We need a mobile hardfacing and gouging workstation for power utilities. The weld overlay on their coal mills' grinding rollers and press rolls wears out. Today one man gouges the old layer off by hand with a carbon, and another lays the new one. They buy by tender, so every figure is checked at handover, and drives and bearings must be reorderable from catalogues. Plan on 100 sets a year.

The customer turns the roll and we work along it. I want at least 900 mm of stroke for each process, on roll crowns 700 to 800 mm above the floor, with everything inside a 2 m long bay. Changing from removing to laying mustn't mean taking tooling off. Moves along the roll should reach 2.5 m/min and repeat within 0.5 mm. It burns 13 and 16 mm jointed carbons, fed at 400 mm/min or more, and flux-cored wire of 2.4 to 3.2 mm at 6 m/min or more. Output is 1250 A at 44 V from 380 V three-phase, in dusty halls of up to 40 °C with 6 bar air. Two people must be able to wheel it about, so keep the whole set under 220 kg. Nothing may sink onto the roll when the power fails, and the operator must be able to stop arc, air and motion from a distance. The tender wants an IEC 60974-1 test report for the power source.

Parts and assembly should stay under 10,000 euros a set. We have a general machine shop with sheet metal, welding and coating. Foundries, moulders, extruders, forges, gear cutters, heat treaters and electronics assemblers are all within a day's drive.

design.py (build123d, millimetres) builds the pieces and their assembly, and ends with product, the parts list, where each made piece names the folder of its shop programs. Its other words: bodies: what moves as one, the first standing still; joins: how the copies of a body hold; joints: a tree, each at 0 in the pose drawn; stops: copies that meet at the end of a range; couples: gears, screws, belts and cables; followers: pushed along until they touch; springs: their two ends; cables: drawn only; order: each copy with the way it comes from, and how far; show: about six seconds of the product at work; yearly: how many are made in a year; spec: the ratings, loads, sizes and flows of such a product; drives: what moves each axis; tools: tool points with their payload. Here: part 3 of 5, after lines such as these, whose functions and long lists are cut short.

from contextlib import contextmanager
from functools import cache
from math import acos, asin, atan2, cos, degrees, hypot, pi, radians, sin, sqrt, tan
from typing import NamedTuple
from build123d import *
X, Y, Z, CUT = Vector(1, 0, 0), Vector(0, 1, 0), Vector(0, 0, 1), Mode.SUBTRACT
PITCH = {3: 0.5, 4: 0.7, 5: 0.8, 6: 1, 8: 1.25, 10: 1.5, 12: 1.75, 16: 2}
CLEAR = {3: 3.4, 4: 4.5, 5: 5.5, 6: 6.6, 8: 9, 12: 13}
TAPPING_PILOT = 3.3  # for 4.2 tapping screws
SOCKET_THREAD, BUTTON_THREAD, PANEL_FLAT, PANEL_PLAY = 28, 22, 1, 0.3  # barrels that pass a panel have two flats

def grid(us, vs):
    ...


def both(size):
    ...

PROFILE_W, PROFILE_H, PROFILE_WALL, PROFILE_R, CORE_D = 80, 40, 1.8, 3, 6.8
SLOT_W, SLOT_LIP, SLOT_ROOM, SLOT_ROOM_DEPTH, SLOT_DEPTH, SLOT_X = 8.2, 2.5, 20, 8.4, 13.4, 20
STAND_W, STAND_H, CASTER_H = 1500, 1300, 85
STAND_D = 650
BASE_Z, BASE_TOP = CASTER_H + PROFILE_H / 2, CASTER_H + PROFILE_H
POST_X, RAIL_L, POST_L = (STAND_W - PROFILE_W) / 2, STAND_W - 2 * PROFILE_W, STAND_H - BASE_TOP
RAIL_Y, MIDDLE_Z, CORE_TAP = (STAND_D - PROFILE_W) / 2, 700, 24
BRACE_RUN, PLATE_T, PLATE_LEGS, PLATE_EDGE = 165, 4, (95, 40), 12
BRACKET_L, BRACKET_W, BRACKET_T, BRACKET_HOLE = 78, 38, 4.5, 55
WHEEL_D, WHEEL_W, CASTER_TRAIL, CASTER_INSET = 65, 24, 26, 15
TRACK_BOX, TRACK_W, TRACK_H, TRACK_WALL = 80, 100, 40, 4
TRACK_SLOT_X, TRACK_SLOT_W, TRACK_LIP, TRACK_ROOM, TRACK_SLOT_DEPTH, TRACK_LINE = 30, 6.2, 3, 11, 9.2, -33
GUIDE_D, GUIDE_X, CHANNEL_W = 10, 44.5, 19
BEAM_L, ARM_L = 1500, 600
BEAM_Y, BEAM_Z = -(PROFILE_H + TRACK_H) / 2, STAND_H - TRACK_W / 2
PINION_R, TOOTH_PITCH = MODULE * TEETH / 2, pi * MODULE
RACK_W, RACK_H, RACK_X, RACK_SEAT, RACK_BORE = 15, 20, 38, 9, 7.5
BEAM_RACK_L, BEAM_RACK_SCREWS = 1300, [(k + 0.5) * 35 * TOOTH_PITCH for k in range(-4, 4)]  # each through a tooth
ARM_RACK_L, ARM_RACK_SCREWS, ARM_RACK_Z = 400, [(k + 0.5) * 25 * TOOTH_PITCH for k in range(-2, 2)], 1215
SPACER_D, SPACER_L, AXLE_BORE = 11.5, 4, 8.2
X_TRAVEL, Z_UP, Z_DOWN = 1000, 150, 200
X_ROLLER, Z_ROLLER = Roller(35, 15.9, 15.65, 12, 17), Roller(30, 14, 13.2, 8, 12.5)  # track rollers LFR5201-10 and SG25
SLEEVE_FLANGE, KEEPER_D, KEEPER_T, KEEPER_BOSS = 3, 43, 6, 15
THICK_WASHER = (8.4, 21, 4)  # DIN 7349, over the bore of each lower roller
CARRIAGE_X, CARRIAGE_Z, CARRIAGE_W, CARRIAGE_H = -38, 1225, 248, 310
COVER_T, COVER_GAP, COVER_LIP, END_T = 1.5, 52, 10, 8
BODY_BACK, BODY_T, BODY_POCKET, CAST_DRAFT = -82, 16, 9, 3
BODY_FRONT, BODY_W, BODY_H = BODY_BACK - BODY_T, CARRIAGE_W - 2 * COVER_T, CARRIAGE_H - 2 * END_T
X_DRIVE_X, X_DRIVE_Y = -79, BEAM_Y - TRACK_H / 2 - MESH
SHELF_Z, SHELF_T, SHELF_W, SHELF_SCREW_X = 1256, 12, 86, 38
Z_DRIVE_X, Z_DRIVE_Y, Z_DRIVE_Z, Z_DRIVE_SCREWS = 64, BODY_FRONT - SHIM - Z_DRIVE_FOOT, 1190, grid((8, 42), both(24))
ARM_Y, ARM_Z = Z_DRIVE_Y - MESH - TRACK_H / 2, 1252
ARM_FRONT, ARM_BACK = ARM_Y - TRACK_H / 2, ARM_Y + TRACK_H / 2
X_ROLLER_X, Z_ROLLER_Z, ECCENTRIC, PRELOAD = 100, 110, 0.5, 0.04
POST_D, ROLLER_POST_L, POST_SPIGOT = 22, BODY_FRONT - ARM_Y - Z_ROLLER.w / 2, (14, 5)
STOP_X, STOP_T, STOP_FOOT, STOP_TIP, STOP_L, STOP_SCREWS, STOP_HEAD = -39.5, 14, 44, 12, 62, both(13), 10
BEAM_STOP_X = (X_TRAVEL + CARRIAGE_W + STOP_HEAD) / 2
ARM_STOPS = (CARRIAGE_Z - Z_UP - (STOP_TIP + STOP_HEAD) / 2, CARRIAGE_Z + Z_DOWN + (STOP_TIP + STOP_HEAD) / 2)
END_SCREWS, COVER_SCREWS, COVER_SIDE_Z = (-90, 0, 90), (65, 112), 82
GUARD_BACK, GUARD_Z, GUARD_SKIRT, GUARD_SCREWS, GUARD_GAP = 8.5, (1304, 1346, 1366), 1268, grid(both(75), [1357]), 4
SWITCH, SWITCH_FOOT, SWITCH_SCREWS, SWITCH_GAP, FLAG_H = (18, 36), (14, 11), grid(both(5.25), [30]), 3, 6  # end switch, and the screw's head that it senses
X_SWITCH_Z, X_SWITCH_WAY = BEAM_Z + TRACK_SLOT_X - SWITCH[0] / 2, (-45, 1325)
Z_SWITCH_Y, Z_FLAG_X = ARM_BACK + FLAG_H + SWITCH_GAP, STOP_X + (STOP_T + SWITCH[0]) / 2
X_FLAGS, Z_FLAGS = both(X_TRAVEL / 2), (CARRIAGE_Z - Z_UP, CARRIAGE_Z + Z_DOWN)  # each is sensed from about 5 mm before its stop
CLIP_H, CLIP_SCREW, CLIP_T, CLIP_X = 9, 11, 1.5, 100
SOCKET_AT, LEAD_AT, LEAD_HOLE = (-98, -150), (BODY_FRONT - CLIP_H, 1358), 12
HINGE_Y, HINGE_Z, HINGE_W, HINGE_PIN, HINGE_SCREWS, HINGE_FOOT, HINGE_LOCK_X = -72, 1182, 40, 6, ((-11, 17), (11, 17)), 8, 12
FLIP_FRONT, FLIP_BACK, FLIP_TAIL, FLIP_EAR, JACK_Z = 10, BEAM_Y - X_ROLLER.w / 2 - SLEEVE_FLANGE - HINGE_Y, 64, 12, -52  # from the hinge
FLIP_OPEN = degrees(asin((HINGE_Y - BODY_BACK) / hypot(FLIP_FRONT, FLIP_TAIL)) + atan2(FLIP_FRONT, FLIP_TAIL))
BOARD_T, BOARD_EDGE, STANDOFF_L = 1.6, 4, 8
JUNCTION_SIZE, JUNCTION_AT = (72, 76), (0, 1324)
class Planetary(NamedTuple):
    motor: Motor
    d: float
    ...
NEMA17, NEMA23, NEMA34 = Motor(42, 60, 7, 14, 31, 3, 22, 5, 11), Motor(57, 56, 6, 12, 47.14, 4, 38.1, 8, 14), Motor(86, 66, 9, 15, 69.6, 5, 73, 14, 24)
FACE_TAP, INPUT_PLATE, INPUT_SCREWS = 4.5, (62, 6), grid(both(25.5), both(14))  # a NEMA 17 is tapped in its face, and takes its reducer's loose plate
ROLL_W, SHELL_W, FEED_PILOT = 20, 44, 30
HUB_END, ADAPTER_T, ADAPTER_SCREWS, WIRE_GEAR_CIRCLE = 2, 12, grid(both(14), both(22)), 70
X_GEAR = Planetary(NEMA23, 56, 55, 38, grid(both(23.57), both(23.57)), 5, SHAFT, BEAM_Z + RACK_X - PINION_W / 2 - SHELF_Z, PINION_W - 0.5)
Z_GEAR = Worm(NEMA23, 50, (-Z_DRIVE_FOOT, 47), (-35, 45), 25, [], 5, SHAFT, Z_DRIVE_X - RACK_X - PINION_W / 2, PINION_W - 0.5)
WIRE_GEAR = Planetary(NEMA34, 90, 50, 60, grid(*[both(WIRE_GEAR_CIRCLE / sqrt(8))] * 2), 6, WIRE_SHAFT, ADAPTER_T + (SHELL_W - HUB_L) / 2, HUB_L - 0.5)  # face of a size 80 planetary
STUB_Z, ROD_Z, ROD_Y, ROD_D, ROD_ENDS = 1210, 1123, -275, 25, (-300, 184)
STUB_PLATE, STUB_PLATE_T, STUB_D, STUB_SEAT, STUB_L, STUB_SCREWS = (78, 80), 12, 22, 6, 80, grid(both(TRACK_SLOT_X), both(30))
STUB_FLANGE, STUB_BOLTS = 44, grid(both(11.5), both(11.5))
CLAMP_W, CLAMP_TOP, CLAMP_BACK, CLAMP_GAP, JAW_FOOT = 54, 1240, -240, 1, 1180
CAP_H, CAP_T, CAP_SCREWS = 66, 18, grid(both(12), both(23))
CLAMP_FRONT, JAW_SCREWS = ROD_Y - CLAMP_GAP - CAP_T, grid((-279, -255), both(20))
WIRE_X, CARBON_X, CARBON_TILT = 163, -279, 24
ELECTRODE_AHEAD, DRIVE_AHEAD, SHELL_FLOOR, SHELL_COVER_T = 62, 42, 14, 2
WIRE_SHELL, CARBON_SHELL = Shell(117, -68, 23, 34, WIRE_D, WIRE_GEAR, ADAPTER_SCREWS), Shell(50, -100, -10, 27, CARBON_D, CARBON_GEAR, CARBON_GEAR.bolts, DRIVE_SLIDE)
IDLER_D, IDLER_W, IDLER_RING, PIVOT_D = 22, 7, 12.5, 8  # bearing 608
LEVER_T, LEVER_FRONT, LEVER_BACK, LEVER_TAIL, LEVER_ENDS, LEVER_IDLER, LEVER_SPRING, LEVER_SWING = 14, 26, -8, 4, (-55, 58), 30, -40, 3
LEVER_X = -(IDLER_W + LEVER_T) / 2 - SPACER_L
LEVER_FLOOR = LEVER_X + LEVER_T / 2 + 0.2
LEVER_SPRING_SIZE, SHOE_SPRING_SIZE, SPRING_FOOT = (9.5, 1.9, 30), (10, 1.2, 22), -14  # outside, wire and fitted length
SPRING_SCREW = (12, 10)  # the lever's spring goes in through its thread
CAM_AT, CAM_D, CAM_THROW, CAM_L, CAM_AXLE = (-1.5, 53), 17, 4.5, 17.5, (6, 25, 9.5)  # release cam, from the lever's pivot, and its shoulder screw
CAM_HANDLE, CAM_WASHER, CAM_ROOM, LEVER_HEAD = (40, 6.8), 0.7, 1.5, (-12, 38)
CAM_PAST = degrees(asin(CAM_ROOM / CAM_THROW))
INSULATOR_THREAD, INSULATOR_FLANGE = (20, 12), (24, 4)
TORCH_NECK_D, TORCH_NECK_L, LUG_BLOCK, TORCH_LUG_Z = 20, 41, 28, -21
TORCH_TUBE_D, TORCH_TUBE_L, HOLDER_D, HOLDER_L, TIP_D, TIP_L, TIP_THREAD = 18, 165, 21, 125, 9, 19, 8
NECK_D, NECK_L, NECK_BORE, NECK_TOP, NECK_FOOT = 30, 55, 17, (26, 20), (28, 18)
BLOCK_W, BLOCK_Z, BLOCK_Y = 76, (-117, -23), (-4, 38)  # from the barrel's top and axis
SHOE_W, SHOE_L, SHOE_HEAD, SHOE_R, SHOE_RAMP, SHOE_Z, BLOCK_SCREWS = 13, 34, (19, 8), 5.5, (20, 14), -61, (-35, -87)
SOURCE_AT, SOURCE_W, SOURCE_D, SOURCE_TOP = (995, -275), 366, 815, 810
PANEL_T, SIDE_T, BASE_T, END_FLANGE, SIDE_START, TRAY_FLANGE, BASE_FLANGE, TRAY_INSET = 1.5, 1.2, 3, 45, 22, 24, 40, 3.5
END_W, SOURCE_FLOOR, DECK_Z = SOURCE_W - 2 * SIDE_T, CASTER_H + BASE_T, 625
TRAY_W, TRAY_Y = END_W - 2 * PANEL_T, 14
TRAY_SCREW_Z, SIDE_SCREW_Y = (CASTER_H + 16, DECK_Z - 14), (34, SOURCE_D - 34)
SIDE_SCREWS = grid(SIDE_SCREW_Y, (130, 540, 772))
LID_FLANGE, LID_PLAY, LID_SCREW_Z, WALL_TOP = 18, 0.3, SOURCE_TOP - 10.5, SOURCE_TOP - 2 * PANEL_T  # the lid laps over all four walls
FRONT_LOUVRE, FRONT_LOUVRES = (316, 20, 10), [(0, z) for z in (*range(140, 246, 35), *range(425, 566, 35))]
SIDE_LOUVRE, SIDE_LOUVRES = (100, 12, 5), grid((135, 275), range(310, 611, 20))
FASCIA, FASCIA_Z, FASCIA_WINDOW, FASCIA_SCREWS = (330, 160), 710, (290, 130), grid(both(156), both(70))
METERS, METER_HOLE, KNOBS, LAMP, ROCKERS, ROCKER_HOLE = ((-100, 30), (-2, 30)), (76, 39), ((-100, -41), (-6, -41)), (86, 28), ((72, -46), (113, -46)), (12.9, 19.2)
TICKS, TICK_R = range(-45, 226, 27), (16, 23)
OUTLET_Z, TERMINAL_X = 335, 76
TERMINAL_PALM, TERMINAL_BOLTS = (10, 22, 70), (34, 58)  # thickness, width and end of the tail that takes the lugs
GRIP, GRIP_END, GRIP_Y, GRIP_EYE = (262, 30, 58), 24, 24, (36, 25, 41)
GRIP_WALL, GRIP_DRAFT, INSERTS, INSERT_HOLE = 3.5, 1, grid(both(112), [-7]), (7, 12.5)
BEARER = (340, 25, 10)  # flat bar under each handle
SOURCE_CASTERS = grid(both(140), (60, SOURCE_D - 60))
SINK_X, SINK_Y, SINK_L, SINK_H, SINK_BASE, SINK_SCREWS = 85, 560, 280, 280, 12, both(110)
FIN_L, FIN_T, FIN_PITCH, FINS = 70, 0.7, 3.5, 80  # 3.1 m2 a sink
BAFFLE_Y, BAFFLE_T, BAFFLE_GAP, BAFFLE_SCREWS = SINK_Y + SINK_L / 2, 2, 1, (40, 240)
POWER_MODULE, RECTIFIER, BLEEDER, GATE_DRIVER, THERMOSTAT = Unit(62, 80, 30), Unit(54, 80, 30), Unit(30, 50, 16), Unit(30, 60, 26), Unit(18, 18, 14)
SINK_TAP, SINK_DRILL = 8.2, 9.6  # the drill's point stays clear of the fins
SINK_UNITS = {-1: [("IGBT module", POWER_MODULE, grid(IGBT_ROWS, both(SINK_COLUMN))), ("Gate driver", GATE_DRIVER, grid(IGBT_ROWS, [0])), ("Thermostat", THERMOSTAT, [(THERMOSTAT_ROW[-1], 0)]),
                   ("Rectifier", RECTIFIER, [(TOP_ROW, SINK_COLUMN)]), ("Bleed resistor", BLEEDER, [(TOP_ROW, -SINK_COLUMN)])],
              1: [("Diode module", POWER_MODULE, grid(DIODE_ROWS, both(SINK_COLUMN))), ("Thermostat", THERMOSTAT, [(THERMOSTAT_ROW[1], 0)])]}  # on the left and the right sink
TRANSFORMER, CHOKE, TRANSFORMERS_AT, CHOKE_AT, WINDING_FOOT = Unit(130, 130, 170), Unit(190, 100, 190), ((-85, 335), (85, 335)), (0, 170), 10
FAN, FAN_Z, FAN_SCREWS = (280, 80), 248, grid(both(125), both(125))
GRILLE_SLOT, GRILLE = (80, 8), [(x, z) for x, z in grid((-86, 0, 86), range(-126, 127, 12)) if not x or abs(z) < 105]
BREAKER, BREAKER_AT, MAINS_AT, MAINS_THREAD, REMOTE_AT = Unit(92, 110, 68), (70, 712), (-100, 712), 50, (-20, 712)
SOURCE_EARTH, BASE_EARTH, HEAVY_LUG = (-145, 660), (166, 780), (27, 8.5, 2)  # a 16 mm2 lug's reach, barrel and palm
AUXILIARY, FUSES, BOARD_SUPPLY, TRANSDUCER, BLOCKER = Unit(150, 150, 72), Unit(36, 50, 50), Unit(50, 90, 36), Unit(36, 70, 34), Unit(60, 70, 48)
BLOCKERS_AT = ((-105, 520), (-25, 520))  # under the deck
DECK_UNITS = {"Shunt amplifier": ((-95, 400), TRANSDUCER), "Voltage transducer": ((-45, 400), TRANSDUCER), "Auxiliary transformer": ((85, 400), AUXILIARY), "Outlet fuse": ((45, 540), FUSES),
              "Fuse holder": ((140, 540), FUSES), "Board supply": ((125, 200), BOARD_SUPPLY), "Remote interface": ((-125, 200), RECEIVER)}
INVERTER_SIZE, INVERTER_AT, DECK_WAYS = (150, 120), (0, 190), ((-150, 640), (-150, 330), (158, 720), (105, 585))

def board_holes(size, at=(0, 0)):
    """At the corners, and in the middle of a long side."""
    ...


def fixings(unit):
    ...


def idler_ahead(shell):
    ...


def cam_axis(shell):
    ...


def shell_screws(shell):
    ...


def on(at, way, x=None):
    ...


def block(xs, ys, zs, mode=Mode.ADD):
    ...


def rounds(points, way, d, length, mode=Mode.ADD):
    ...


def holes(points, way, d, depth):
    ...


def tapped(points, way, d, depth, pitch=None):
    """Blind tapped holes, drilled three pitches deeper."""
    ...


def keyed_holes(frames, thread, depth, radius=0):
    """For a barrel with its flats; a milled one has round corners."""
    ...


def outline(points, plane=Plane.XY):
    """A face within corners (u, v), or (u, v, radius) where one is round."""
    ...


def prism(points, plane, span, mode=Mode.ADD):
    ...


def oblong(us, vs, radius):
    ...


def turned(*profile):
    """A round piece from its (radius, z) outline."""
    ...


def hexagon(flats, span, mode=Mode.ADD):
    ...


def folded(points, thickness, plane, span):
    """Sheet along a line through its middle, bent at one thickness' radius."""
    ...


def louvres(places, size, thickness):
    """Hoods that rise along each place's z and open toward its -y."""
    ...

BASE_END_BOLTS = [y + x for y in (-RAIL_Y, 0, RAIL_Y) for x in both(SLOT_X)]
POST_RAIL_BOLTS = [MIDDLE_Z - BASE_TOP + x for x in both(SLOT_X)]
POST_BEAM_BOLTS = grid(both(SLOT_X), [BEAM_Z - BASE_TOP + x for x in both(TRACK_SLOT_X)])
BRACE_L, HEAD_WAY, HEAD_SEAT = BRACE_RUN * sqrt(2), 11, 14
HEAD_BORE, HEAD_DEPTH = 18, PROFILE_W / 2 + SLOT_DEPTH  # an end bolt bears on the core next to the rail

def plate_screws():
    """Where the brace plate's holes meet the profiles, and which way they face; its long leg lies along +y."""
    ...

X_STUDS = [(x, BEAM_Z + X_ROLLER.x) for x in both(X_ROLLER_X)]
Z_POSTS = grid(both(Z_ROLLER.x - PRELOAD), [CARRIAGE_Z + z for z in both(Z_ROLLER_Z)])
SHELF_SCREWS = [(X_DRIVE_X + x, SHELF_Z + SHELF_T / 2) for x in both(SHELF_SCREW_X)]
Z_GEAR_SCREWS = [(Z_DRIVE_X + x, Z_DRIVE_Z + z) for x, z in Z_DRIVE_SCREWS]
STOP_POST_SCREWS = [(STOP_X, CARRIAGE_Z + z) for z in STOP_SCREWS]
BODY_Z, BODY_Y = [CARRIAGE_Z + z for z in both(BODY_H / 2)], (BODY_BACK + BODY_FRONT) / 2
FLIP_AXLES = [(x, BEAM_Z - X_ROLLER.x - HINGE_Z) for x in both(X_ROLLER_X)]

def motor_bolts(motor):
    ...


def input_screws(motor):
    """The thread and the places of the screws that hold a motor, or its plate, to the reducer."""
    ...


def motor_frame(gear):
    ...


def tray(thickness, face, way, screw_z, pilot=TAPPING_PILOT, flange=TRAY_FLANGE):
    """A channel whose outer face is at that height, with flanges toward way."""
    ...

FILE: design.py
SINK_FEET = grid(both(SINK_X - SINK_BASE / 2), [SINK_Y + y for y in SINK_SCREWS])
BAFFLE_HOLES = grid(both(SINK_X - SINK_BASE / 2), [SOURCE_FLOOR + z for z in BAFFLE_SCREWS])
WINDINGS = [*[("Main transformer", at, TRANSFORMER) for at in TRANSFORMERS_AT], ("Output choke", CHOKE_AT, CHOKE)]
WINDING_FEET = [(at[0] + u, at[1] + v) for _, at, unit in WINDINGS for u, v in unit.feet]


def make_source_base():
    with BuildPart() as base:
        tray(BASE_T, CASTER_H, 1, TRAY_SCREW_Z[0], CLEAR[4], BASE_FLANGE)
        holes([(*p, CASTER_H) for p in SOURCE_CASTERS], Z, CLEAR[12], BASE_T)
        holes([(*p, CASTER_H) for p in SINK_FEET + WINDING_FEET], Z, CLEAR[6], BASE_T)
        holes([(*BASE_EARTH, CASTER_H)], Z, 6, BASE_T)  # tapped, so that the earth's stud sits in bare metal
    return base.part


def make_source_deck():
    with BuildPart() as deck:
        tray(PANEL_T, DECK_Z, -1, TRAY_SCREW_Z[1])
        holes([(at[0] + u, at[1] + v, DECK_Z) for at, unit in DECK_UNITS.values() for u, v in fixings(unit)], -Z, TAPPING_PILOT, PANEL_T)
        holes([(x + u, y + v, DECK_Z) for x, y in BLOCKERS_AT for u, v in BLOCKER.ears], -Z, TAPPING_PILOT, PANEL_T)
        holes([(*p, DECK_Z) for p in board_holes(INVERTER_SIZE, INVERTER_AT)], -Z, CLEAR[3], PANEL_T)
        holes([(*p, DECK_Z) for p in DECK_WAYS], -Z, 25, PANEL_T)
    return deck.part


GRIP_SCREWS = [(x, end) for x, y in INSERTS for end in (GRIP_Y + y, SOURCE_D - GRIP_Y - y)]


def make_source_top():
    t, low = PANEL_T, SOURCE_TOP - LID_FLANGE
    w, z, front, rear = (SOURCE_W + t) / 2, SOURCE_TOP - t / 2, -t / 2 - LID_PLAY, SOURCE_D + t / 2 + LID_PLAY
    with BuildPart() as top:
        folded([(-w, low), (-w, z), (w, z), (w, low)], t, Plane.XZ, (1.5 * t - rear, -front - 1.5 * t))
        folded([(front, low), (front, z), (rear, z), (rear, low)], t, Plane.YZ, both(w - 1.5 * t))
        holes([(-SOURCE_W, y, LID_SCREW_Z) for y in (*SIDE_SCREW_Y, SOURCE_D / 2)], X, CLEAR[4], 2 * SOURCE_W)
        holes([(*p, SOURCE_TOP) for p in GRIP_SCREWS], -Z, CLEAR[6], PANEL_T)
    return top.part


def make_baffle():
    """Shuts the case across behind the sinks, so that all the fan's air goes through their fins."""
    fins, top, side, low, high = SINK_X - SINK_BASE, DECK_Z - 4, END_W / 2 - BAFFLE_GAP, CASTER_H + BASE_FLANGE + BAFFLE_GAP, DECK_Z - TRAY_FLANGE - BAFFLE_GAP
    base, deck = TRAY_W / 2 - 2 * BASE_T, TRAY_W / 2 - 2 * PANEL_T
    half = [(fins, SOURCE_FLOOR + SINK_H, 2), (fins, SOURCE_FLOOR), (base, SOURCE_FLOOR), (base, low, 2), (side, low), (side, high), (deck, high, 2), (deck, top)]
    with BuildPart() as baffle:
        prism(half + [(-p[0], *p[1:]) for p in reversed(half)], Plane.XY, (0, BAFFLE_T))
        holes([(*p, 0) for p in BAFFLE_HOLES], Z, CLEAR[5], BAFFLE_T)
    return baffle.part


def make_handle_bearer():
    """Spreads a handle's pull to the top's flanges."""
    with BuildPart() as bearer:
        block(both(BEARER[0] / 2), both(BEARER[1] / 2), (-BEARER[2], 0))
        holes([(x, 0, 0) for x, _ in INSERTS], -Z, CLEAR[6], BEARER[2])
    return bearer.part


def end_panel():
    """Front or rear; its outer face is y = 0."""
    w, t = (END_W - PANEL_T) / 2, PANEL_T
    folded([(-w, END_FLANGE), (-w, t / 2), (w, t / 2), (w, END_FLANGE)], t, Plane.XY, (CASTER_H, WALL_TOP))
    holes([(-END_W / 2, TRAY_Y, z) for z in TRAY_SCREW_Z], X, CLEAR[4], END_W)
    holes([(-END_W / 2, y, z) for y, z in [*SIDE_SCREWS, (SIDE_SCREW_Y[0], LID_SCREW_Z)] if y < END_FLANGE], X, TAPPING_PILOT, END_W)


def make_source_front():
    with BuildPart() as front:
        end_panel()
        louvres([on((x, 0, z), -Y, X) for x, z in FRONT_LOUVRES], FRONT_LOUVRE, PANEL_T)
        block(both(FASCIA_WINDOW[0] / 2), (0, PANEL_T), [FASCIA_Z + z for z in both(FASCIA_WINDOW[1] / 2)], CUT)
        holes([(x, 0, FASCIA_Z + z) for x, z in FASCIA_SCREWS], Y, TAPPING_PILOT, PANEL_T)
        keyed_holes([on((x, 0, OUTLET_Z), Y, X) for x in (0, *both(TERMINAL_X))], SOCKET_THREAD, PANEL_T)
    return front.part


BREAKER_LEVER = (30, 24)


def make_source_rear():
    with BuildPart() as rear:
        end_panel()
        with BuildSketch(Plane.XZ):
            with Locations(*[(x, FAN_Z + z) for x, z in GRILLE]):
                SlotOverall(*GRILLE_SLOT)
        extrude(amount=PANEL_T, dir=Y, mode=CUT)
        holes([(x, 0, FAN_Z + z) for x, z in FAN_SCREWS], Y, CLEAR[4], PANEL_T)
        holes([(BREAKER_AT[0] + u, 0, BREAKER_AT[1] + v) for u, v in BREAKER.ears], Y, CLEAR[4], PANEL_T)
        block([BREAKER_AT[0] + u for u in both(BREAKER_LEVER[0] / 2)], (0, PANEL_T), [BREAKER_AT[1] + v for v in both(BREAKER_LEVER[1] / 2)], CUT)
        holes([(MAINS_AT[0], 0, MAINS_AT[1])], Y, MAINS_THREAD + PANEL_PLAY, PANEL_T)
        keyed_holes([on((REMOTE_AT[0], 0, REMOTE_AT[1]), Y, X)], BUTTON_THREAD, PANEL_T)
        holes([(SOURCE_EARTH[0], 0, SOURCE_EARTH[1])], Y, CLEAR[6], PANEL_T)
    return rear.part


def make_source_side(side):
    """Its inner face is x = 0."""
    with BuildPart() as panel:
        block((0, side * SIDE_T), (SIDE_START, SOURCE_D - SIDE_START), (CASTER_H, WALL_TOP))
        holes([(0, y, z) for y, z in SIDE_SCREWS + grid(SIDE_SCREW_Y, [LID_SCREW_Z])], side * X, CLEAR[4], SIDE_T)
        holes([(0, SOURCE_D / 2, LID_SCREW_Z)], side * X, TAPPING_PILOT, SIDE_T)
        louvres([on((side * SIDE_T, y, z), side * X, side * Y) for y, z in SIDE_LOUVRES], SIDE_LOUVRE, SIDE_T)
    return panel.part


def make_source_left_side():
    return make_source_side(-1)


def make_source_right_side():
    return make_source_side(1)


def dial_ticks():
    return [[(x + r * cos(radians(a)), y + r * sin(radians(a))) for r in TICK_R] for x, y in KNOBS for a in TICKS]


def make_fascia(ticks=True):
    with BuildPart() as fascia:
        prism(oblong(both(FASCIA[0] / 2), both(FASCIA[1] / 2), 3), Plane.XY, (0, PANEL_T))
        for places, (w, h) in ((METERS, METER_HOLE), (ROCKERS, ROCKER_HOLE)):
            for x, y in places:
                block((x - w / 2, x + w / 2), (y - h / 2, y + h / 2), (0, PANEL_T), CUT)
        holes([(*p, 0) for p in KNOBS], Z, 10.2, PANEL_T)
        holes([(*LAMP, 0)], Z, 5.1, PANEL_T)
        holes([(*p, 0) for p in FASCIA_SCREWS], Z, CLEAR[4], PANEL_T)
        if ticks:
            with BuildSketch(Plane.XY.offset(PANEL_T)):
                with Locations(*KNOBS):
                    with PolarLocations(sum(TICK_R) / 2, len(TICKS), TICKS[0], TICKS[-1] - TICKS[0], endpoint=True):
                        Rectangle(TICK_R[1] - TICK_R[0], 0.3)
            extrude(amount=-0.3, mode=CUT)
    return fascia.part


def grip_face(inset, sole):
    """The handle's arch, on the parting at its back."""
    w, t, h = (size / 2 for size in GRIP)
    with BuildSketch(Plane.XZ.offset(-t)) as face:
        with BuildLine():
            Polyline((4 - w + inset, GRIP_END - inset), (inset - w, sole), (w - inset, sole), (w - 4 - inset, GRIP_END - inset))
            ThreePointArc((4 - w + inset, GRIP_END - inset), (0, 2 * h - inset), (w - 4 - inset, GRIP_END - inset))
        make_face()
        fillet(face.vertices().group_by(Axis.Y)[-1], 8 - inset)
    return face.sketch

def make_grip_body():
    (eye, low, high), depth = GRIP_EYE, GRIP[1]
    with BuildPart() as body:
        extrude(grip_face(0, -1), depth, dir=-Y, taper=GRIP_DRAFT)
        fillet([e for e in body.faces().sort_by(Axis.Y)[0].edges() if e.center().Z > 0], 4)
        block(both(GRIP[0]), both(depth), (-2, 0), CUT)
        extrude(outline(oblong(both(eye / 2), (low, high), 7), Plane.XZ.offset(depth / 2)), depth, dir=Y, taper=GRIP_DRAFT, mode=CUT)
    return body.part


def make_source_handle():
    (eye, low, high), back, wall = GRIP_EYE, GRIP[1] / 2, GRIP_WALL
    with BuildPart() as hollow:
        extrude(grip_face(wall, wall), GRIP[1] - wall, dir=-Y, taper=GRIP_DRAFT)
        extrude(outline(oblong(both(eye / 2 + wall), (low - wall, high + wall), 7 + wall), Plane.XZ.offset(back)), GRIP[1], dir=Y, taper=GRIP_DRAFT, mode=CUT)
        for x, y in INSERTS:
            extrude(outline(oblong((x - 6.5, x + 6.5), (-3, INSERT_HOLE[1] + wall), 2), Plane.XZ.offset(back)), back + y + 6.5, dir=Y, taper=GRIP_DRAFT, mode=CUT)
    with BuildPart() as handle:
        add(make_grip_body())
        add(hollow.part, mode=CUT)
        holes([(*p, 0) for p in INSERTS], Z, *INSERT_HOLE)
    return handle.part


def on_sink(unit, up, along):
    """The gate drivers stand upright between the modules."""
    return on((0, up, along), X, -Z if unit is GATE_DRIVER else Y)


def sink_taps(modules):
    """For the 62 mm modules, or for the smaller units."""
    mounted = [(unit, at) for units in SINK_UNITS.values() for _, unit, spots in units for at in spots if (unit is POWER_MODULE) == modules]
    return sorted({tuple(round(v, 3) for v in (on_sink(unit, *at) * Pos(*hole)).position) for unit, at in mounted for hole in fixings(unit)})


def make_heat_sink():
    """The modules' face is x = 0, and the fins point to -x; it is tapped for either side of the source."""
    with BuildPart() as sink:
        block((-SINK_BASE, 0), (0, SINK_H), both(SINK_L / 2))
        with Locations(*[(-SINK_BASE, k * FIN_PITCH, 0) for k in range(FINS)]):
            Box(FIN_L, FIN_T, SINK_L, align=(Align.MAX, Align.MIN, Align.CENTER))
        for d, points in ((5, sink_taps(modules=True)), (4, sink_taps(modules=False))):
            holes(points, -X, d, SINK_TAP)
            holes(points, -X, d - PITCH[d], SINK_DRILL)
        tapped([(-SINK_BASE / 2, 0, z) for z in SINK_SCREWS], Y, 6, 15)
        for end in (-1, 1):
            tapped([(-SINK_BASE / 2, y, end * SINK_L / 2) for y in BAFFLE_SCREWS], -end * Z, 5, 10)
    return sink.part


FAN_HUB = 100


def make_fan_frame():
    side, depth = FAN
    with BuildPart() as frame:
        prism(oblong(both(side / 2), both(side / 2), 10), Plane.XY, (0, depth))
        holes([(0, 0, 0)], Z, side - 10, depth)
        for spans in ((both(side / 2 - 2), both(4)), (both(4), both(side / 2 - 2))):
            block(*spans, (depth - 6, depth))
        rounds([(0, 0, depth - 10)], Z, FAN_HUB, 10)
        holes([(*p, 0) for p in FAN_SCREWS], Z, 4, 10)
    return frame.part


def make_fan_wheel():
    side, depth = FAN
    with BuildPart() as wheel:
        rounds([(0, 0, 8)], Z, FAN_HUB, depth - 18.05)
        with Locations((0, 0, depth / 2 - 2)):
            with PolarLocations((side + FAN_HUB) / 4 - 10, 7):
                Box((side - FAN_HUB) / 2 - 6, 2, 0.7 * depth, rotation=(45, 0, 0))
    return wheel.part


def make_main_breaker():
    """Its lever passes through the panel at z = 0."""
    w, h = BREAKER.w / 2, BREAKER.h / 2
    with BuildPart() as breaker:
        block(both(w), both(h + 12), (-BREAKER.d, 0))
        block(both(BREAKER_LEVER[0] / 2 - 1), both(BREAKER_LEVER[1] / 2 - 1), (0, 4))
        block(both(6), (0, 8), (4, 16))
        holes([(*p, 0) for p in BREAKER.ears], -Z, 4, 10)
    return breaker.part


def make_mains_gland():
    r, bore = MAINS_THREAD / 2, 17
    return turned((bore, -16), (r, -16), (r, 0), (r + 6, 0), (r + 6, 8), (r + 4, 8), (r + 4, 34), (bore + 4, 42), (bore, 42))


def make_meter():
    w, h = METER_HOLE[0] / 2 - 0.1, METER_HOLE[1] / 2 - 0.1
    with BuildPart() as meter:
        block(both(w + 2.5), both(h + 2.5), (0, 3))
        block(both(w - 3), both(h - 3), (2, 3), CUT)
        block(both(w), both(h), (-24, 0))
        for side in (-1, 1):
            prism([(side * w, -PANEL_T), (side * (w + 0.6), -PANEL_T), (side * w, -8)], Plane.XZ, both(5))
    return meter.part


def make_potentiometer():
    """Its shoulder bears on the panel's back at z = 0."""
    return turned((0, -16), (12, -16), (12, 0), (5, 0), (5, 8), (3.03, 8), (3.03, -8), (0, -8))


def make_potentiometer_shaft():
    return turned((0, -8), (3, -8), (3, 18.5), (0, 18.5))


def make_earth_lug():
    with BuildPart() as lug:
        rounds([(0, 0, 0)], Z, 12, 1)
        block((0, 20), both(2.5), (0, 1))
        block((12, 20), both(2.5), (1, 5))
        holes([(0, 0, 0)], Z, 6.4, 1)
    return lug.part


def make_heavy_lug():
    reach, d, palm = HEAVY_LUG
    with BuildPart() as lug:
        rounds([(0, 0, 0)], Z, 13, palm)
        block((0, 12), both(3), (0, palm))
        rounds([(11, 0, d / 2 + 0.2)], X, d, reach - 11)
        holes([(13, 0, d / 2 + 0.2)], X, 5.5, reach)
        holes([(0, 0, 0)], Z, 6.4, palm)
    return lug.part


def make_knob():
    return turned((10.5, 0), (13, 0), (13, 7), (11, 8), (10.5, 19, 2), (0, 19), (0, 16), (2.98, 16), (2.98, 7), (10.5, 7))


def make_rocker():
    with BuildPart() as rocker:
        block(both(3.9), both(2.4), (-17.1, -11))
        block(both(9.5), both(6.35), (-11, 0))
        block(both(10.5), both(7.5), (0, 2))
        prism([(-8.3, 2), (8.3, 2), (8.3, 5.1), (-8.3, 3)], Plane.XZ, both(5))
    return rocker.part


# Standard parts

def make_screw(kind, d, length):
    r, tip = d / 2, min(0.12 * d, 0.6)
    shank, socket = [(0, -length), (r - tip, -length), (r, tip - length)], None
    with BuildPart() as screw:
        if kind == "ISO4762":
            head = {3: 5.5, 4: 7, 5: 8.5, 6: 10, 8: 13}[d] / 2
            add(turned(*shank, (r, 0), (head, 0), (head, 0.9 * d), (0.9 * head, d), (0, d)))
            socket = (0.8 * d, (0.45 * d, d))
        elif kind == "ISO7380":
            head, high = {3: 5.7, 4: 7.6, 5: 9.5, 6: 10.5, 8: 14}[d] / 2, 0.55 * d
            add(turned(*shank, (r, 0), (head, 0), (head, 0.15 * high), (0.78 * head, high * 0.75, 0.5 * d), (0.42 * head, high), (0, high)))
            socket = (0.6 * d, (0.2 * d, d))
        elif kind == "ISO10642":
            add(turned(*shank, (r, -0.62 * d), (1.12 * d, 0), (0, 0)))
            socket = (0.6 * d, (-0.44 * d, 0))
        elif kind == "ISO4026":
            add(turned(*shank, (r, 0), (0, 0)))
            socket = (0.5 * d, (-0.39 * length, 0))
        elif kind == "ISO4017":
            add(turned(*shank, (r, 0), (0, 0)))
            hexagon({8: 13, 12: 18}[d], (0, {8: 5.3, 12: 7.5}[d]))
        else:
            add(turned((0, -length), (0.4, -length), (r, 0.8 * d - length), (r, 0), (4, 0), (4, 2), (2.6, 3.5), (0, 3.5)))
            block(both(2), both(0.5), (1.6, 3.5), CUT)
            block(both(0.5), both(2), (1.6, 3.5), CUT)
        if socket:
            hexagon(*socket, CUT)
    return screw.part


def make_nut(d, flats, height):
    with BuildPart() as nut:
        hexagon(flats, (0, height))
        holes([(0, 0, 0)], Z, d, height)
    return nut.part


def make_standoff(d, length, stud):
    with BuildPart() as standoff:
        hexagon(d + 2.5, (0, length))
        if stud:
            rounds([(0, 0, 0)], -Z, d, stud)
        holes([(0, 0, length)], -Z, d, length - 2 if stud else length)
    return standoff.part


def make_dowel(d, length):
    return turned((0, 0), (0.4 * d, 0), (d / 2, 0.1 * d), (d / 2, length - 0.1 * d), (0.4 * d, length), (0, length))


JACK_L = 40


def make_thumb_screw():
    return turned((0, -JACK_L), (3, -JACK_L), (4, 1 - JACK_L), (4, 0), (8, 0), (8, 10), (15, 10), (15, 18), (0, 18))


def make_shoulder_screw():
    """Its shoulder seats at z = 0."""
    d, length, thread = CAM_AXLE
    with BuildPart() as screw:
        add(turned((0, -thread), (2, -thread), (2.5, 0.5 - thread), (2.5, 0), (d / 2, 0), (d / 2, length), (5, length), (5, length + 4.5), (0, length + 4.5)))
        hexagon(3, (length + 2, length + 4.5), CUT)
    return screw.part


def make_o_ring():
    with BuildPart() as seal:
        Torus(3.75, 0.75)
    return seal.part


def make_lamp():
    with BuildPart() as lamp:
        add(turned((0, 0), (2.9, 0), (2.9, 1), (2.5, 1), (2.5, 8.6, 2.4), (0, 8.6)))
        block(both(1.5), both(0.25), (-4, 0))
    return lamp.part


# Where each copy stands, on which body, and in which order it goes in
# On carriage, arm and heads, every screw that has no locking patch and is not a clamp's, a spring's or a lug's goes in with medium thread-locker.

places, bodies, benches = {}, {"frame": []}, [[]]
joins, joints, couples, stops, springs, followers, drives = [], [], [], [], [], [], []


def point(frame, *at):
    return (frame * Pos(*at)).position


def toward(frame, way):
    return point(frame, *way) - frame.position


def put(piece, place, body="frame"):
    places.setdefault(piece, []).append(place)
    bodies.setdefault(body, []).append(f"{piece}-{len(places[piece])}")
    return bodies[body][-1]


def step(copies, way=None, travel=0):
    benches[-1].append({"put": copies, **({"from": way.normalized(), "travel": travel} if way else {})})
    return copies


def round_the_corner(travel, *then):
    """The last step's way in has more legs."""
    last = benches[-1][-1]
    last["path"] = [last.pop("from") * travel, *then]
    del last["travel"]


def fit(piece, place, way=None, travel=60, body="frame"):
    return step([put(piece, place, body)], way, travel)[0]


def seat(piece, frame, points, out, body="frame", travel=20, x=None):
    """Copies that stand at the points of a frame, face out, and come from there."""
    return step([put(piece, frame * on(p, out, x), body) for p in points], toward(frame, out), travel)


def screws(piece, frame, points, out, body="frame"):
    return seat(piece, frame, points, out, body, float(piece.rpartition("x")[2]) + 5)


def flat(points, z):
    return [(*p, z) for p in points]


@contextmanager
def bench(name, way=None, travel=0):
    benches.append([])
    yield
    built = benches.pop()
    benches[-1].append({"group": name, "steps": built})
    step([f"@{name}"], way, travel)


def joint(name, kind, host, frame, axis=Z, **more):
    joints.append({"name": name, "type": kind, "on": host, "moves": more.pop("moves", name), "at": frame.position, "axis": toward(frame, axis), **more})


def panel_part(piece, frame, thickness, nut, body="frame"):
    fit(piece, frame, toward(frame, Z), 50, body)
    fit(nut, frame * Pos(0, 0, -thickness - 5), toward(frame, -Z), 42 if "M22" in nut else TERMINAL_PALM[2] if "erminal" in piece else 12, body)


def board(piece, frame, size, body="frame"):
    seat("Board standoff", frame, flat(board_holes(size), 0), Z, body)
    fit(piece, frame * Pos(0, 0, STANDOFF_L), toward(frame, Z), 20, body)
    screws("Button screw M3x6", frame, flat(board_holes(size), STANDOFF_L + BOARD_T), Z, body)
    return frame * Pos(0, 0, STANDOFF_L + BOARD_T)


WORLD = Location()


def build_stand():
    nuts, plates, brackets, casters = {}, [], [], []
    for sx, sy in grid((-1, 1), (-1, 1)):
        slope = Vector(0, sy, 1).normalized()
        upper = on((sx * POST_X, sy * PROFILE_H / 2, BASE_TOP + BRACE_RUN), sy * Y, -sy * X)
        lower = on((sx * POST_X, sy * (PROFILE_H / 2 + BRACE_RUN), BASE_TOP), slope, -sy * X)
        plates.append((sx, sy, upper, lower, on((upper.position + lower.position) / 2 - slope * PROFILE_H / 2, Vector(0, -sy, 1), -sy * X)))
        for frame, hosts in ((upper, (("post", sx), ("brace", sx, sy))), (lower, (("brace", sx, sy), ("end", sx)))):
            for host, leg in zip(hosts, plate_screws()):
                nuts.setdefault(host, []).extend(frame * on(at, out, out.cross(X)) for at, out in leg)
        casters.append(Pos(sx * (POST_X - SLOT_X), sy * (STAND_D / 2 - CASTER_INSET), CASTER_H) * Rot(0, 0, -25 if (sx, sy) == (-1, -1) else 90))
        nuts[("end", sx)].append(on(casters[-1].position, -Z, Y))
    for sx in (-1, 1):
        for y, side in ((-RAIL_Y, 1), (0, -1), (RAIL_Y, -1)):
            brackets.append((Vector(sx * RAIL_L / 2, y + side * PROFILE_W / 2, BASE_Z), -sx * X, side * Y, ("rail", y), ("end", sx)))
    for sx, side in ((-1, -1), (1, -1), (1, 1)):
        brackets.append((Vector(sx * RAIL_L / 2, 0, MIDDLE_Z + side * PROFILE_W / 2), -sx * X, side * Z, ("middle",), ("post", sx)))
    for corner, a, b, under_a, under_b in brackets:
        nuts.setdefault(under_a, []).append(on(corner + a * BRACKET_HOLE, b, a))
        nuts[under_b].append(on(corner + b * BRACKET_HOLE, a, b))

    def member(piece, host, place, length, way):
        with bench(" ".join(map(str, host)), way, 100):
            fit(piece, place)
            step([put("Slot nut M8", nut) for nut in nuts[host]], toward(place, Z), length)

    for sx in (-1, 1):
        member("Base end", ("end", sx), on((sx * POST_X, 0, BASE_Z), -sx * Y, sx * X), STAND_D, Z if sx > 0 else None)
    for y in (-RAIL_Y, 0, RAIL_Y):
        member("Rail", ("rail", y), on((0, y, BASE_Z), X, Y), RAIL_L, Z)
    joins.append([fit("Slot cover", Pos(0, SLOT_X, BASE_TOP), Z, 20), "Rail-2", "snap"])
    for sx in (-1, 1):
        seat("Cap screw M8x45", WORLD, [(sx * (STAND_W / 2 - HEAD_DEPTH), y, BASE_Z) for y in BASE_END_BOLTS], sx * X, travel=105)
        member("Post", ("post", sx), on((sx * POST_X, 0, BASE_TOP), Z, sx * X), POST_L, Z)
        screws("Cap screw M8x45", WORLD, [(sx * POST_X + x, 0, CASTER_H + SLOT_DEPTH) for x in both(SLOT_X)], -Z)
    member("Rail", ("middle",), on((0, 0, MIDDLE_Z), -X, Z), RAIL_L, -Y)
    for sx in (-1, 1):
        seat("Cap screw M8x45", WORLD, [(sx * (STAND_W / 2 - HEAD_DEPTH), 0, BASE_TOP + z) for z in POST_RAIL_BOLTS], sx * X, travel=105)
    for corner, a, b, *_ in brackets:
        fit("Corner bracket", on(corner, a.cross(b), a), a + b, 20)
        for along, out in ((a, b), (b, a)):
            screws("Button screw M8x16", WORLD, [corner + along * BRACKET_HOLE + out * BRACKET_T], out)
            round_the_corner(50, -Y * 80 if corner.Z > BASE_TOP else Z * 80)
    for sx, sy, upper, lower, brace in plates:
        member("Brace", ("brace", sx, sy), brace, BRACE_L, Vector(0, sy, 1))
        for frame in (upper, lower):
            fit("Brace plate", frame, toward(frame, (0, 1, 2)), 30)
            for leg in plate_screws():
                screws("Button screw M8x16", frame, [at + out * PLATE_T for at, out in leg], leg[0][1])
    for frame in casters:
        step([put("Braked caster", frame), put("Braked caster wheel", frame * on((CASTER_TRAIL, 0, WHEEL_D / 2 - CASTER_H), Y))], -Z, 20)


def build_track(name, frame, length, rack, rack_screws, nuts, body):
    track = fit(name, frame, body=body)
    for x in both(GUIDE_X):
        joins.append([fit(f"{name} rod", frame * Pos(x, 0, 0), toward(frame, X * x), 20, body), track, "crimp"])  # the seat's lips are rolled down on the rod
    fit(f"{name} rack", rack, toward(rack, Z), 30, body)
    screws("Cap screw M4x16", rack, [(x, 0, RACK_SEAT) for x in rack_screws], Z, body)
    step([put("Slot nut M6", nut, body) for nut in nuts], toward(frame, Z), length)


BEAM_RACK = on((0, BEAM_Y - TRACK_H / 2, BEAM_Z + RACK_X), -Y, X)


def build_beam():
    bolts = [Vector(sx * POST_X + x, 0, BASE_TOP + z) for sx in (-1, 1) for x, z in POST_BEAM_BOLTS]
    flags = [Vector(x, 0, BEAM_Z + TRACK_SLOT_X) for x in X_FLAGS]
    with bench("beam", -Y, 50):
        build_track("Beam", on((0, BEAM_Y, BEAM_Z), -X, Z), BEAM_L, BEAM_RACK, BEAM_RACK_SCREWS, [on(at - Y * PROFILE_H / 2, Y, X) for at in bolts + flags], "frame")
        screws("Cap screw M6x8", WORLD, [at - Y * PROFILE_H / 2 for at in flags], Y)
    screws("Cap screw M6x35", WORLD, [at + Y * (PROFILE_H / 2 - SLOT_DEPTH) for at in bolts], Y)


def motor_plug(frame, gear):
    """On the front of the motor's rear cap."""
    return frame * motor_frame(gear) * on((-gear.motor.side / 2, 0, 13 - gear.motor.length), -X, Z)


def lead_clip(piece, frame, body):
    fit(piece, frame, toward(frame, Z), 15, body)
    screws("Button screw M4x8", frame, [(0, -CLIP_SCREW, CLIP_T)], Z, body)


def geared_motor(name, motor, gear, frame, host, output, turn, ratio):
    """A stepper on its reducer, with the key in the output shaft; gives the motor's fixed and moving part."""
    face, turning, rotor = frame * motor_frame(gear), frame * Rot(0, 0, turn), f"{name.lower()} rotor"
    case = put(f"{name} reducer", frame, host)
    inner = [put(f"{name} reducer output", turning, output), put(f"{name} reducer input", face, rotor)]
    step([case, *inner, *([put(f"{name} reducer flange", frame, host)] if isinstance(gear, Planetary) else [])])
    parts = [*[put(f"{motor} {part}", face, host) for part in ("stator", "front cap", "rear cap")], put(f"{motor} rotor", face, rotor)]
    with bench(f"{name.lower()} motor", toward(face, -Z), 25):
        step(parts + ([put(f"{motor} plug", motor_plug(frame, gear), host)] if gear is WIRE_GEAR else []))
        if gear.motor is NEMA17:
            fit(f"{name} reducer flange", face, toward(face, Z), 25, host)
            screws("Countersunk screw M3x10", face, flat(motor_bolts(NEMA17), INPUT_PLATE[1]), Z, host)
    d, bolts = input_screws(gear.motor)
    screws(f"Cap screw M{d}x16", face, flat(bolts, -gear.motor.cap * (gear.motor is not NEMA17)), -Z, host)
    fit("Wire key" if gear is WIRE_GEAR else "Key", turning * Pos(0, 0, gear.reach + gear.seat / 2), toward(turning, X), 10, output)
    joint(output, "hinge", host, frame)
    joint(rotor, "hinge", host, face)
    couples.append({"follows": rotor, "drive": output, "ratio": ratio, "between": inner[::-1], "unit": True})
    return [parts[0], parts[3]]


def keyed_wheel(piece, gear, frame, output, turn):
    turning = frame * Rot(0, 0, turn) * Pos(0, 0, gear.reach)
    if piece == "Pinion":
        wheel = fit(piece, turning, toward(frame, Z), 40, output)
    else:
        with bench(f"{output} and hub", toward(frame, Z), 40):
            hub = fit(f"{piece} hub", turning, body=output)
            wheel = fit(piece, turning * Pos(0, 0, HUB_END), toward(frame, Z), 30, output)
            joins.append([wheel, hub, "glue"])
    seat("Roll washer" if gear is WIRE_GEAR else "Wide washer M5", turning, [(0, 0, gear.seat + 0.5)], Z, output)
    screws("Button screw M5x10", turning, [(0, 0, gear.seat + 1.7)], Z, output)
    return wheel


def roller(name, size, frame, host, way, rod):
    """The frame lies on the roller's inner face and points along its bolt, toward the head."""
    kind, slide = ("Travel roller", "travel") if size is X_ROLLER else ("Roller", "lift")
    with bench(name, way, 20):
        tyre = step([put(f"{kind} inner ring", frame, host), put(f"{kind} outer ring", frame * Pos(0, 0, size.w / 2), name)])[1]
        if size is X_ROLLER:
            fit("Roller sleeve", frame, toward(frame, -Z), 20, host)
    joint(name, "hinge", host, frame)
    couples.append({"follows": name, "drive": slide, "between": [tyre, rod], "friction": True})
    return frame * Pos(0, 0, size.w)


CARRIAGE = Pos(CARRIAGE_X, 0, 0)
X_DRIVE, Z_DRIVE = CARRIAGE * Pos(X_DRIVE_X, X_DRIVE_Y, SHELF_Z), CARRIAGE * on((Z_DRIVE_X, Z_DRIVE_Y, Z_DRIVE_Z), -X, -Y)
HINGE, CARRIAGE_SOCKET = CARRIAGE * Pos(0, HINGE_Y, HINGE_Z), CARRIAGE * Pos(*SOCKET_AT, BODY_Z[1] + END_T)
JUNCTION = CARRIAGE * on((JUNCTION_AT[0], BODY_FRONT, JUNCTION_AT[1]), -Y, X)
X_SWITCH, Z_SWITCH = CARRIAGE * on((0, GUARD_BACK - COVER_T, X_SWITCH_Z), -Y, X), CARRIAGE * on((STOP_X + STOP_T / 2, Z_SWITCH_Y, CARRIAGE_Z), X, -Z)


def build_carriage():
    body, back = "carriage", lambda points: [(x, BODY_BACK, z) for x, z in points]
    x_turn, z_turn = 90 + degrees(X_DRIVE.position.X / PINION_R), degrees((ARM_RACK_Z - Z_DRIVE_Z) / PINION_R)
    joint("travel", "slide", "frame", CARRIAGE * Pos(0, BEAM_Y, BEAM_Z), X, moves=body, range=[x - CARRIAGE_X for x in both(X_TRAVEL / 2)])
    joint("lift", "slide", body, CARRIAGE * Pos(0, ARM_Y, CARRIAGE_Z), Z, moves="arm", range=[-Z_DOWN, Z_UP])
    with bench("carriage", -Y, 80):
        fit("Carriage body", CARRIAGE, body=body)
        seat("Shim", CARRIAGE, [(x, BODY_FRONT, z) for x, z in SHELF_SCREWS + Z_GEAR_SCREWS], -Y, body)
        with bench("travel drive", -Y, 60):
            motor = geared_motor("Travel", "Axis motor", X_GEAR, X_DRIVE, body, "travel pinion", x_turn, 10)
            fit("Motor shelf", X_DRIVE, Z, 50, body)
            screws("Cap screw M5x20", X_DRIVE, flat(X_GEAR.bolts, SHELF_T), Z, body)
            pinion = keyed_wheel("Pinion", X_GEAR, X_DRIVE, "travel pinion", x_turn)
        screws("Cap screw M5x30", CARRIAGE, back(SHELF_SCREWS), Y, body)
        couples.append({"follows": "travel pinion", "drive": "travel", "ratio": degrees(1 / PINION_R), "between": [pinion, "Beam rack-1"]})
        drives.append({"joint": "travel", "by": motor, "rated": 400, "peak": 700, "speed": 50})
        with bench("lift drive", -Y, 60):
            motor = geared_motor("Lift", "Axis motor", Z_GEAR, Z_DRIVE, body, "lift pinion", z_turn, 50)
            pinion = keyed_wheel("Pinion", Z_GEAR, Z_DRIVE, "lift pinion", z_turn)
        screws("Cap screw M5x25", CARRIAGE, back(Z_GEAR_SCREWS), Y, body)
        couples.append({"follows": "lift pinion", "drive": "lift", "ratio": degrees(1 / PINION_R), "between": [pinion, "Arm rack-1"]})
        drives.append({"joint": "lift", "by": motor, "rated": 660, "peak": 900, "speed": 17})
        seat("Roller post", CARRIAGE, [(x, BODY_FRONT, z) for x, z in Z_POSTS], -Y, body, x=Z)
        screws("Cap screw M8x25", CARRIAGE, back(Z_POSTS), Y, body)
        with bench("stop post", -Y, 20):
            fit("Stop post", CARRIAGE * on((STOP_X, BODY_FRONT, CARRIAGE_Z), -Y, X), body=body)
            fit("Lift end switch", Z_SWITCH, X, 20, body)
            screws("Cap screw M3x16", Z_SWITCH, flat(SWITCH_SCREWS, SWITCH_FOOT[1]), Z, body)
        screws("Cap screw M6x30", CARRIAGE, back(STOP_POST_SCREWS), Y, body)
        lead_clip("Twin lead clip", CARRIAGE * on((CLIP_X, BODY_FRONT, LEAD_AT[1]), -Y, X), body)
        board("Junction board", JUNCTION, JUNCTION_SIZE, body)
        seat("Roller stud", CARRIAGE, back(X_STUDS), Y, body)
        fit("Hinge block", HINGE, Y, 20, body)
        screws("Cap screw M5x20", HINGE, [(x, 0, z) for x, z in HINGE_SCREWS], Y, body)
        with bench("top plate", Z, 40):
            fit("Top plate", CARRIAGE * Pos(0, 0, BODY_Z[1]), body=body)
            panel_part("Socket", CARRIAGE_SOCKET, END_T, "Panel nut M28", body)
        fit("Bottom plate", CARRIAGE * Pos(0, 0, BODY_Z[0] - END_T), -Z, 20, body)
        for z, out in zip(BODY_Z, (-Z, Z)):
            screws("Button screw M5x16", CARRIAGE, [Vector(x, BODY_Y, z) + out * END_T for x in END_SCREWS], out, body)
    for k, (x, z) in enumerate(X_STUDS):
        face = roller(f"top roller {k + 1}", X_ROLLER, CARRIAGE * on((x, BEAM_Y - X_ROLLER.w / 2, z), Y), body, Z, "Beam rod-2")
        fit("Keeper", face, Y, 30, body)
        screws("Cap screw M8x90", face, [(0, 0, KEEPER_BOSS + KEEPER_T)], Z, body)
    with bench("roller guard", Z, 120):
        fit("Roller guard", CARRIAGE, body=body)
        fit("Travel end switch", X_SWITCH, -Y, 20, body)
        screws("Cap screw M3x16", X_SWITCH, flat(SWITCH_SCREWS, -COVER_T), -Z, body)
        seat("Nut M3", X_SWITCH, flat(SWITCH_SCREWS, SWITCH_FOOT[1]), Z, body, x=Y)
    screws("Button screw M4x8", CARRIAGE, [(x, BODY_BACK + COVER_T, z) for x, z in GUARD_SCREWS], Y, body)
    with bench("flip bracket", -Z, 40):
        fit("Flip bracket", HINGE, body="flip")
        for k, (x, z) in enumerate(FLIP_AXLES):
            face = roller(f"flip roller {k + 1}", X_ROLLER, HINGE * on((x, FLIP_BACK + SLEEVE_FLANGE, z), Y), "flip", Y, "Beam rod-1")
            fit("Thick washer M8", face, Y, 20, "flip")
            screws("Cap screw M8x35", face, [(0, 0, THICK_WASHER[2])], Z, "flip")
    fit("Hinge pin", HINGE * on((-32.5, 0, 0), X), X, 70, body)
    screws("Set screw M4x6", HINGE, [(HINGE_LOCK_X, 0, -HINGE_PIN / 2 - 6)], -Z, body)
    jack = HINGE * on((0, BODY_BACK - HINGE_Y + JACK_L, JACK_Z), Y)
    with bench("jack", Y, 45):
        fit("Jack screw", jack, body="jack")
        fit("Nut M8", HINGE * on((0, FLIP_BACK, JACK_Z), Y), -Y, 45, "jack")  # locks the rollers' preload
    joint("flip", "hinge", body, HINGE, -X, range=[0, FLIP_OPEN], after={"jack": -22 * 360 / PITCH[8]}, holds_by=["Jack screw-1", "Carriage body-1"])
    joint("jack", "screw", "flip", jack, -Z, pitch=PITCH[8], range=[-32 * 360 / PITCH[8], 0], comes_out=True)
    stops.extend([{"joint": "flip", "at": 0, "between": ["Travel roller outer ring-3", "Beam rod-1"]}, {"joint": "flip", "at": FLIP_OPEN, "between": ["Flip bracket-1", "Carriage body-1"]},
                  {"joint": "jack", "at": 0, "between": ["Jack screw-1", "Carriage body-1"]}])


def build_arm():
    plate = CARRIAGE * on((0, ARM_FRONT, STUB_Z), -Y, X)
    with bench("arm", -Y, 80):
        build_track("Arm", CARRIAGE * Pos(0, ARM_Y, ARM_Z) * Rot(180, 0, 0), ARM_L, CARRIAGE * on((RACK_X, ARM_BACK, ARM_RACK_Z), Y, Z), ARM_RACK_SCREWS,
                    [plate * on((*p, 0), Z, Y) for p in STUB_SCREWS], "arm")
        heads = screws("Cap screw M6x8", CARRIAGE, [(STOP_X, ARM_BACK, z) for z in ARM_STOPS], Y, "arm")
        screws("Cap screw M6x8", CARRIAGE, [(Z_FLAG_X, ARM_BACK, z) for z in Z_FLAGS], Y, "arm")
    stops.extend({"joint": "lift", "at": at, "between": [head, "Stop post-1"]} for at, head in zip((Z_UP, -Z_DOWN), heads))
    for k, (x, z) in enumerate(Z_POSTS):
        face = roller(f"lift roller {k + 1}", Z_ROLLER, CARRIAGE * on((x, BODY_FRONT - ROLLER_POST_L, z + ECCENTRIC), -Y), "carriage", X * x, f"Arm rod-{1 + (x > 0)}")
        screws("Cap screw M8x30", face, [(0, 0, 0)], Z, "carriage")
    for side, cover in ((-1, "Left cover"), (1, "Right cover")):
        fit(cover, CARRIAGE, -Y, 190, "carriage")
        screws("Button screw M3x8", CARRIAGE, [(side * x, ARM_FRONT, CARRIAGE_Z + z) for x, z in grid(COVER_SCREWS, both((CARRIAGE_H - END_T) / 2))], -Y, "carriage")
        screws("Button screw M3x8", CARRIAGE, [(side * CARRIAGE_W / 2, BODY_Y, CARRIAGE_Z + z) for z in both(COVER_SIDE_Z)], side * X, "carriage")
        head = screws("Cap screw M6x16", BEAM_RACK, [(side * BEAM_STOP_X, 0, RACK_H)], Z)[0]
        stops.append({"joint": "travel", "at": side * X_TRAVEL / 2 - CARRIAGE_X, "between": [f"{cover}-1", head]})
    seat("Grommet", CARRIAGE, [(CARRIAGE_W / 2, *LEAD_AT)], X, "carriage")
    fit("Plug", CARRIAGE_SOCKET, Z, 20, "carriage")
    with bench("stub plate", -Y, 20):
        fit("Stub plate", plate, body="arm")
        stub = fit("Clamp stub", plate * Pos(0, 0, STUB_PLATE_T - STUB_SEAT), -Y, 20, "arm")
        screws("Countersunk screw M5x12", plate, flat(STUB_BOLTS, 0), -Z, "arm")
    screws("Cap screw M6x16", plate, flat(STUB_SCREWS, STUB_PLATE_T - 4), Z, "arm")
    with bench("cross clamp", -Y, 60):
        fit("Cross clamp", CARRIAGE, body="arm")
        lead_clip("Lead clip", CARRIAGE * on((0, CLAMP_BACK, ROD_Z), Y, X), "arm")
    joins.append([stub, fit("Stub jaw", CARRIAGE, X, 30, "arm"), "clamp"])  # slackened, it lets the cross rod swivel about the stub
    screws("Cap screw M6x30", CARRIAGE, [(CLAMP_W / 2 - 8, y, STUB_Z + z) for y, z in JAW_SCREWS], X, "arm")
    rod = fit("Cross rod", on((ROD_ENDS[0], ROD_Y, ROD_Z), X), -Y, 40, "arm")
    joins.append([rod, cap("Rod cap", CARRIAGE * on((0, ROD_Y, ROD_Z), -Y, X), "arm"), "clamp"])  # slackened, it lets the rod slide


def cap(piece, frame, body):
    name = fit(piece, frame, toward(frame, Z), 25, body)
    screws("Cap screw M6x25", frame, flat(CAP_SCREWS, CLAMP_GAP + CAP_T - 7), Z, body)
    return name


WIRE_HEAD, CARBON_HEAD = Pos(WIRE_X, ROD_Y, ROD_Z), Pos(CARBON_X, ROD_Y, ROD_Z) * Rot(-CARBON_TILT, 0, 0)
CARBON_FEEDER = CARBON_HEAD * Rot(0, 180, 0)
TORCH, NECK = WIRE_HEAD * Pos(0, -ELECTRODE_AHEAD, WIRE_SHELL.bottom - INSULATOR_FLANGE[1]), CARBON_HEAD * Pos(0, -ELECTRODE_AHEAD, -CARBON_SHELL.top)
BARREL = NECK * Pos(0, 0, -NECK_L)
SHOE, BRAID_LUGS = BARREL * on((0, 0, SHOE_Z), Y, Z), [BARREL * on((0, BLOCK_Y[1], z), Y, side * X) for z, side in zip(BLOCK_SCREWS, (1, -1))]
TIP_Z = -TORCH_NECK_L - TORCH_TUBE_L - HOLDER_L
CARBON_BACK, CARBON_ROLLING_R = -230, 13  # the feed at which the carbon's point stands above the shoe; where the carbon meets its roll

def feed_drive(frame, shell):
    return frame * on((SHELL_W / 2 + ADAPTER_T * (shell is WIRE_SHELL), -DRIVE_AHEAD, shell.drive), -X, Y)


def build_feeder(name, frame, shell, ratio, rating):
    word, gear, idler = name.lower(), feed_drive(frame, shell), -idler_ahead(shell)
    head, lever, roll, pivot = f"{word} head", f"{word} lever", f"{word} roll", frame * Pos(LEVER_X, idler, shell.drive - LEVER_IDLER)
    housing, out = fit(f"{name} shell", frame, body=head), toward(frame, -X)
    with bench(f"{word} drive", -out, 40):
        motor = geared_motor(name, f"{name} motor", shell.gear, gear, head, roll, 0, ratio)
        if shell is WIRE_SHELL:
            fit("Reducer adapter", gear, out, 50, head)
            screws("Cap screw M6x16", gear, flat(WIRE_GEAR.bolts, ADAPTER_T - WIRE_GEAR.screw - 0.3), Z, head)
    screws("Cap screw M5x16", frame * on((SHELL_FLOOR, -DRIVE_AHEAD, shell.drive), -X, Y), flat(shell.bolts, 0), Z, head)
    wheel = keyed_wheel(f"{name} roll", shell.gear, gear, roll, 0)
    joins.append([fit("Pivot pin", pivot * on((-LEVER_T / 2, 0, 0), X), out, 45, head), housing, "press"])
    with bench(lever, out, 40):
        arm, axle = fit("Pressure lever", pivot, body=lever), pivot * on((LEVER_T / 2 + SPACER_L, 0, LEVER_IDLER), X)
        fit("Spacer", axle * Pos(0, 0, -SPACER_L), -out, 10, lever)
        tyre = step([put("Idler inner ring", axle, lever), put("Idler outer ring", axle, f"{word} idler")], -out, 10)[1]
        screws("Cap screw M8x20", axle, [(0, 0, IDLER_W)], Z, lever)
    foot = pivot * on((0, -SPRING_FOOT, LEVER_SPRING), -Y)
    springs.append({"copy": fit("Lever spring", foot, toward(foot, Z), 40, head), "from": [head, foot.position], "to": [lever, point(foot, 0, 0, LEVER_SPRING_SIZE[2])]})
    screws("Set screw M12x10", foot, [(0, 0, LEVER_SPRING_SIZE[2] + SPRING_SCREW[1])], Z, lever)
    cover = frame * on((-SHELL_W / 2 - SHELL_COVER_T, 0, 0), X, Y)
    fit(f"{name} shell cover", cover, out, 20, head)
    screws("Button screw M4x8", cover, flat(shell_screws(shell), 0), -Z, head)
    release, axis = f"{word} release", frame * on((LEVER_FLOOR, *cam_axis(shell)), -X, Y)
    cam, washer = fit("Release cam", axis, out, 25, release), *seat("Wave washer M6", axis, [(0, 0, CAM_AXLE[1] - CAM_WASHER)], Z, head)
    fit("Shoulder screw", axis, out, 40, head)
    joint(release, "hinge", head, axis, range=[-CAM_PAST, 180 + CAM_PAST], holds_by=[washer, cam])
    stops.extend({"joint": release, "at": at, "between": [cam, housing]} for at in joints[-1]["range"])
    followers.append({"joint": lever, "between": [arm, cam], "toward": -1})
    joint(lever, "hinge", head, pivot, X, range=[0, LEVER_SWING])  # on 2.4 wire it stands 2 degrees further in
    joint(f"{word} idler", "hinge", lever, axle)
    stops.extend([{"joint": lever, "at": 0, "between": [tyre, f"{name}-1"]}, {"joint": lever, "at": LEVER_SWING, "between": [arm, housing]}])
    couples.extend([{"follows": f"{word} feed", "drive": roll, "between": [f"{name}-1", wheel], "friction": True},
                    {"follows": f"{word} idler", "drive": f"{word} feed", "between": [tyre, f"{name}-1"], "friction": True}])
    drives.append({"joint": roll, "by": motor, **rating})


def mount_head(word, frame, feeder, tilt, feed):
    head = f"{word} head"
    clamp = cap("Head cap", feeder * on((0, 0, 0), Y, X), head)
    joint(f"{word} tilt", "hinge", "arm", frame, -X, moves=head, range=tilt, holds_by=[clamp, "Cross rod-1"])
    joint(f"{word} feed", "slide", head, frame * Pos(0, -ELECTRODE_AHEAD, 0), -Z, moves=word, range=feed, comes_out=True)
    fit(word.title(), frame * Pos(0, -ELECTRODE_AHEAD, 0), toward(frame, Z), 560, word)
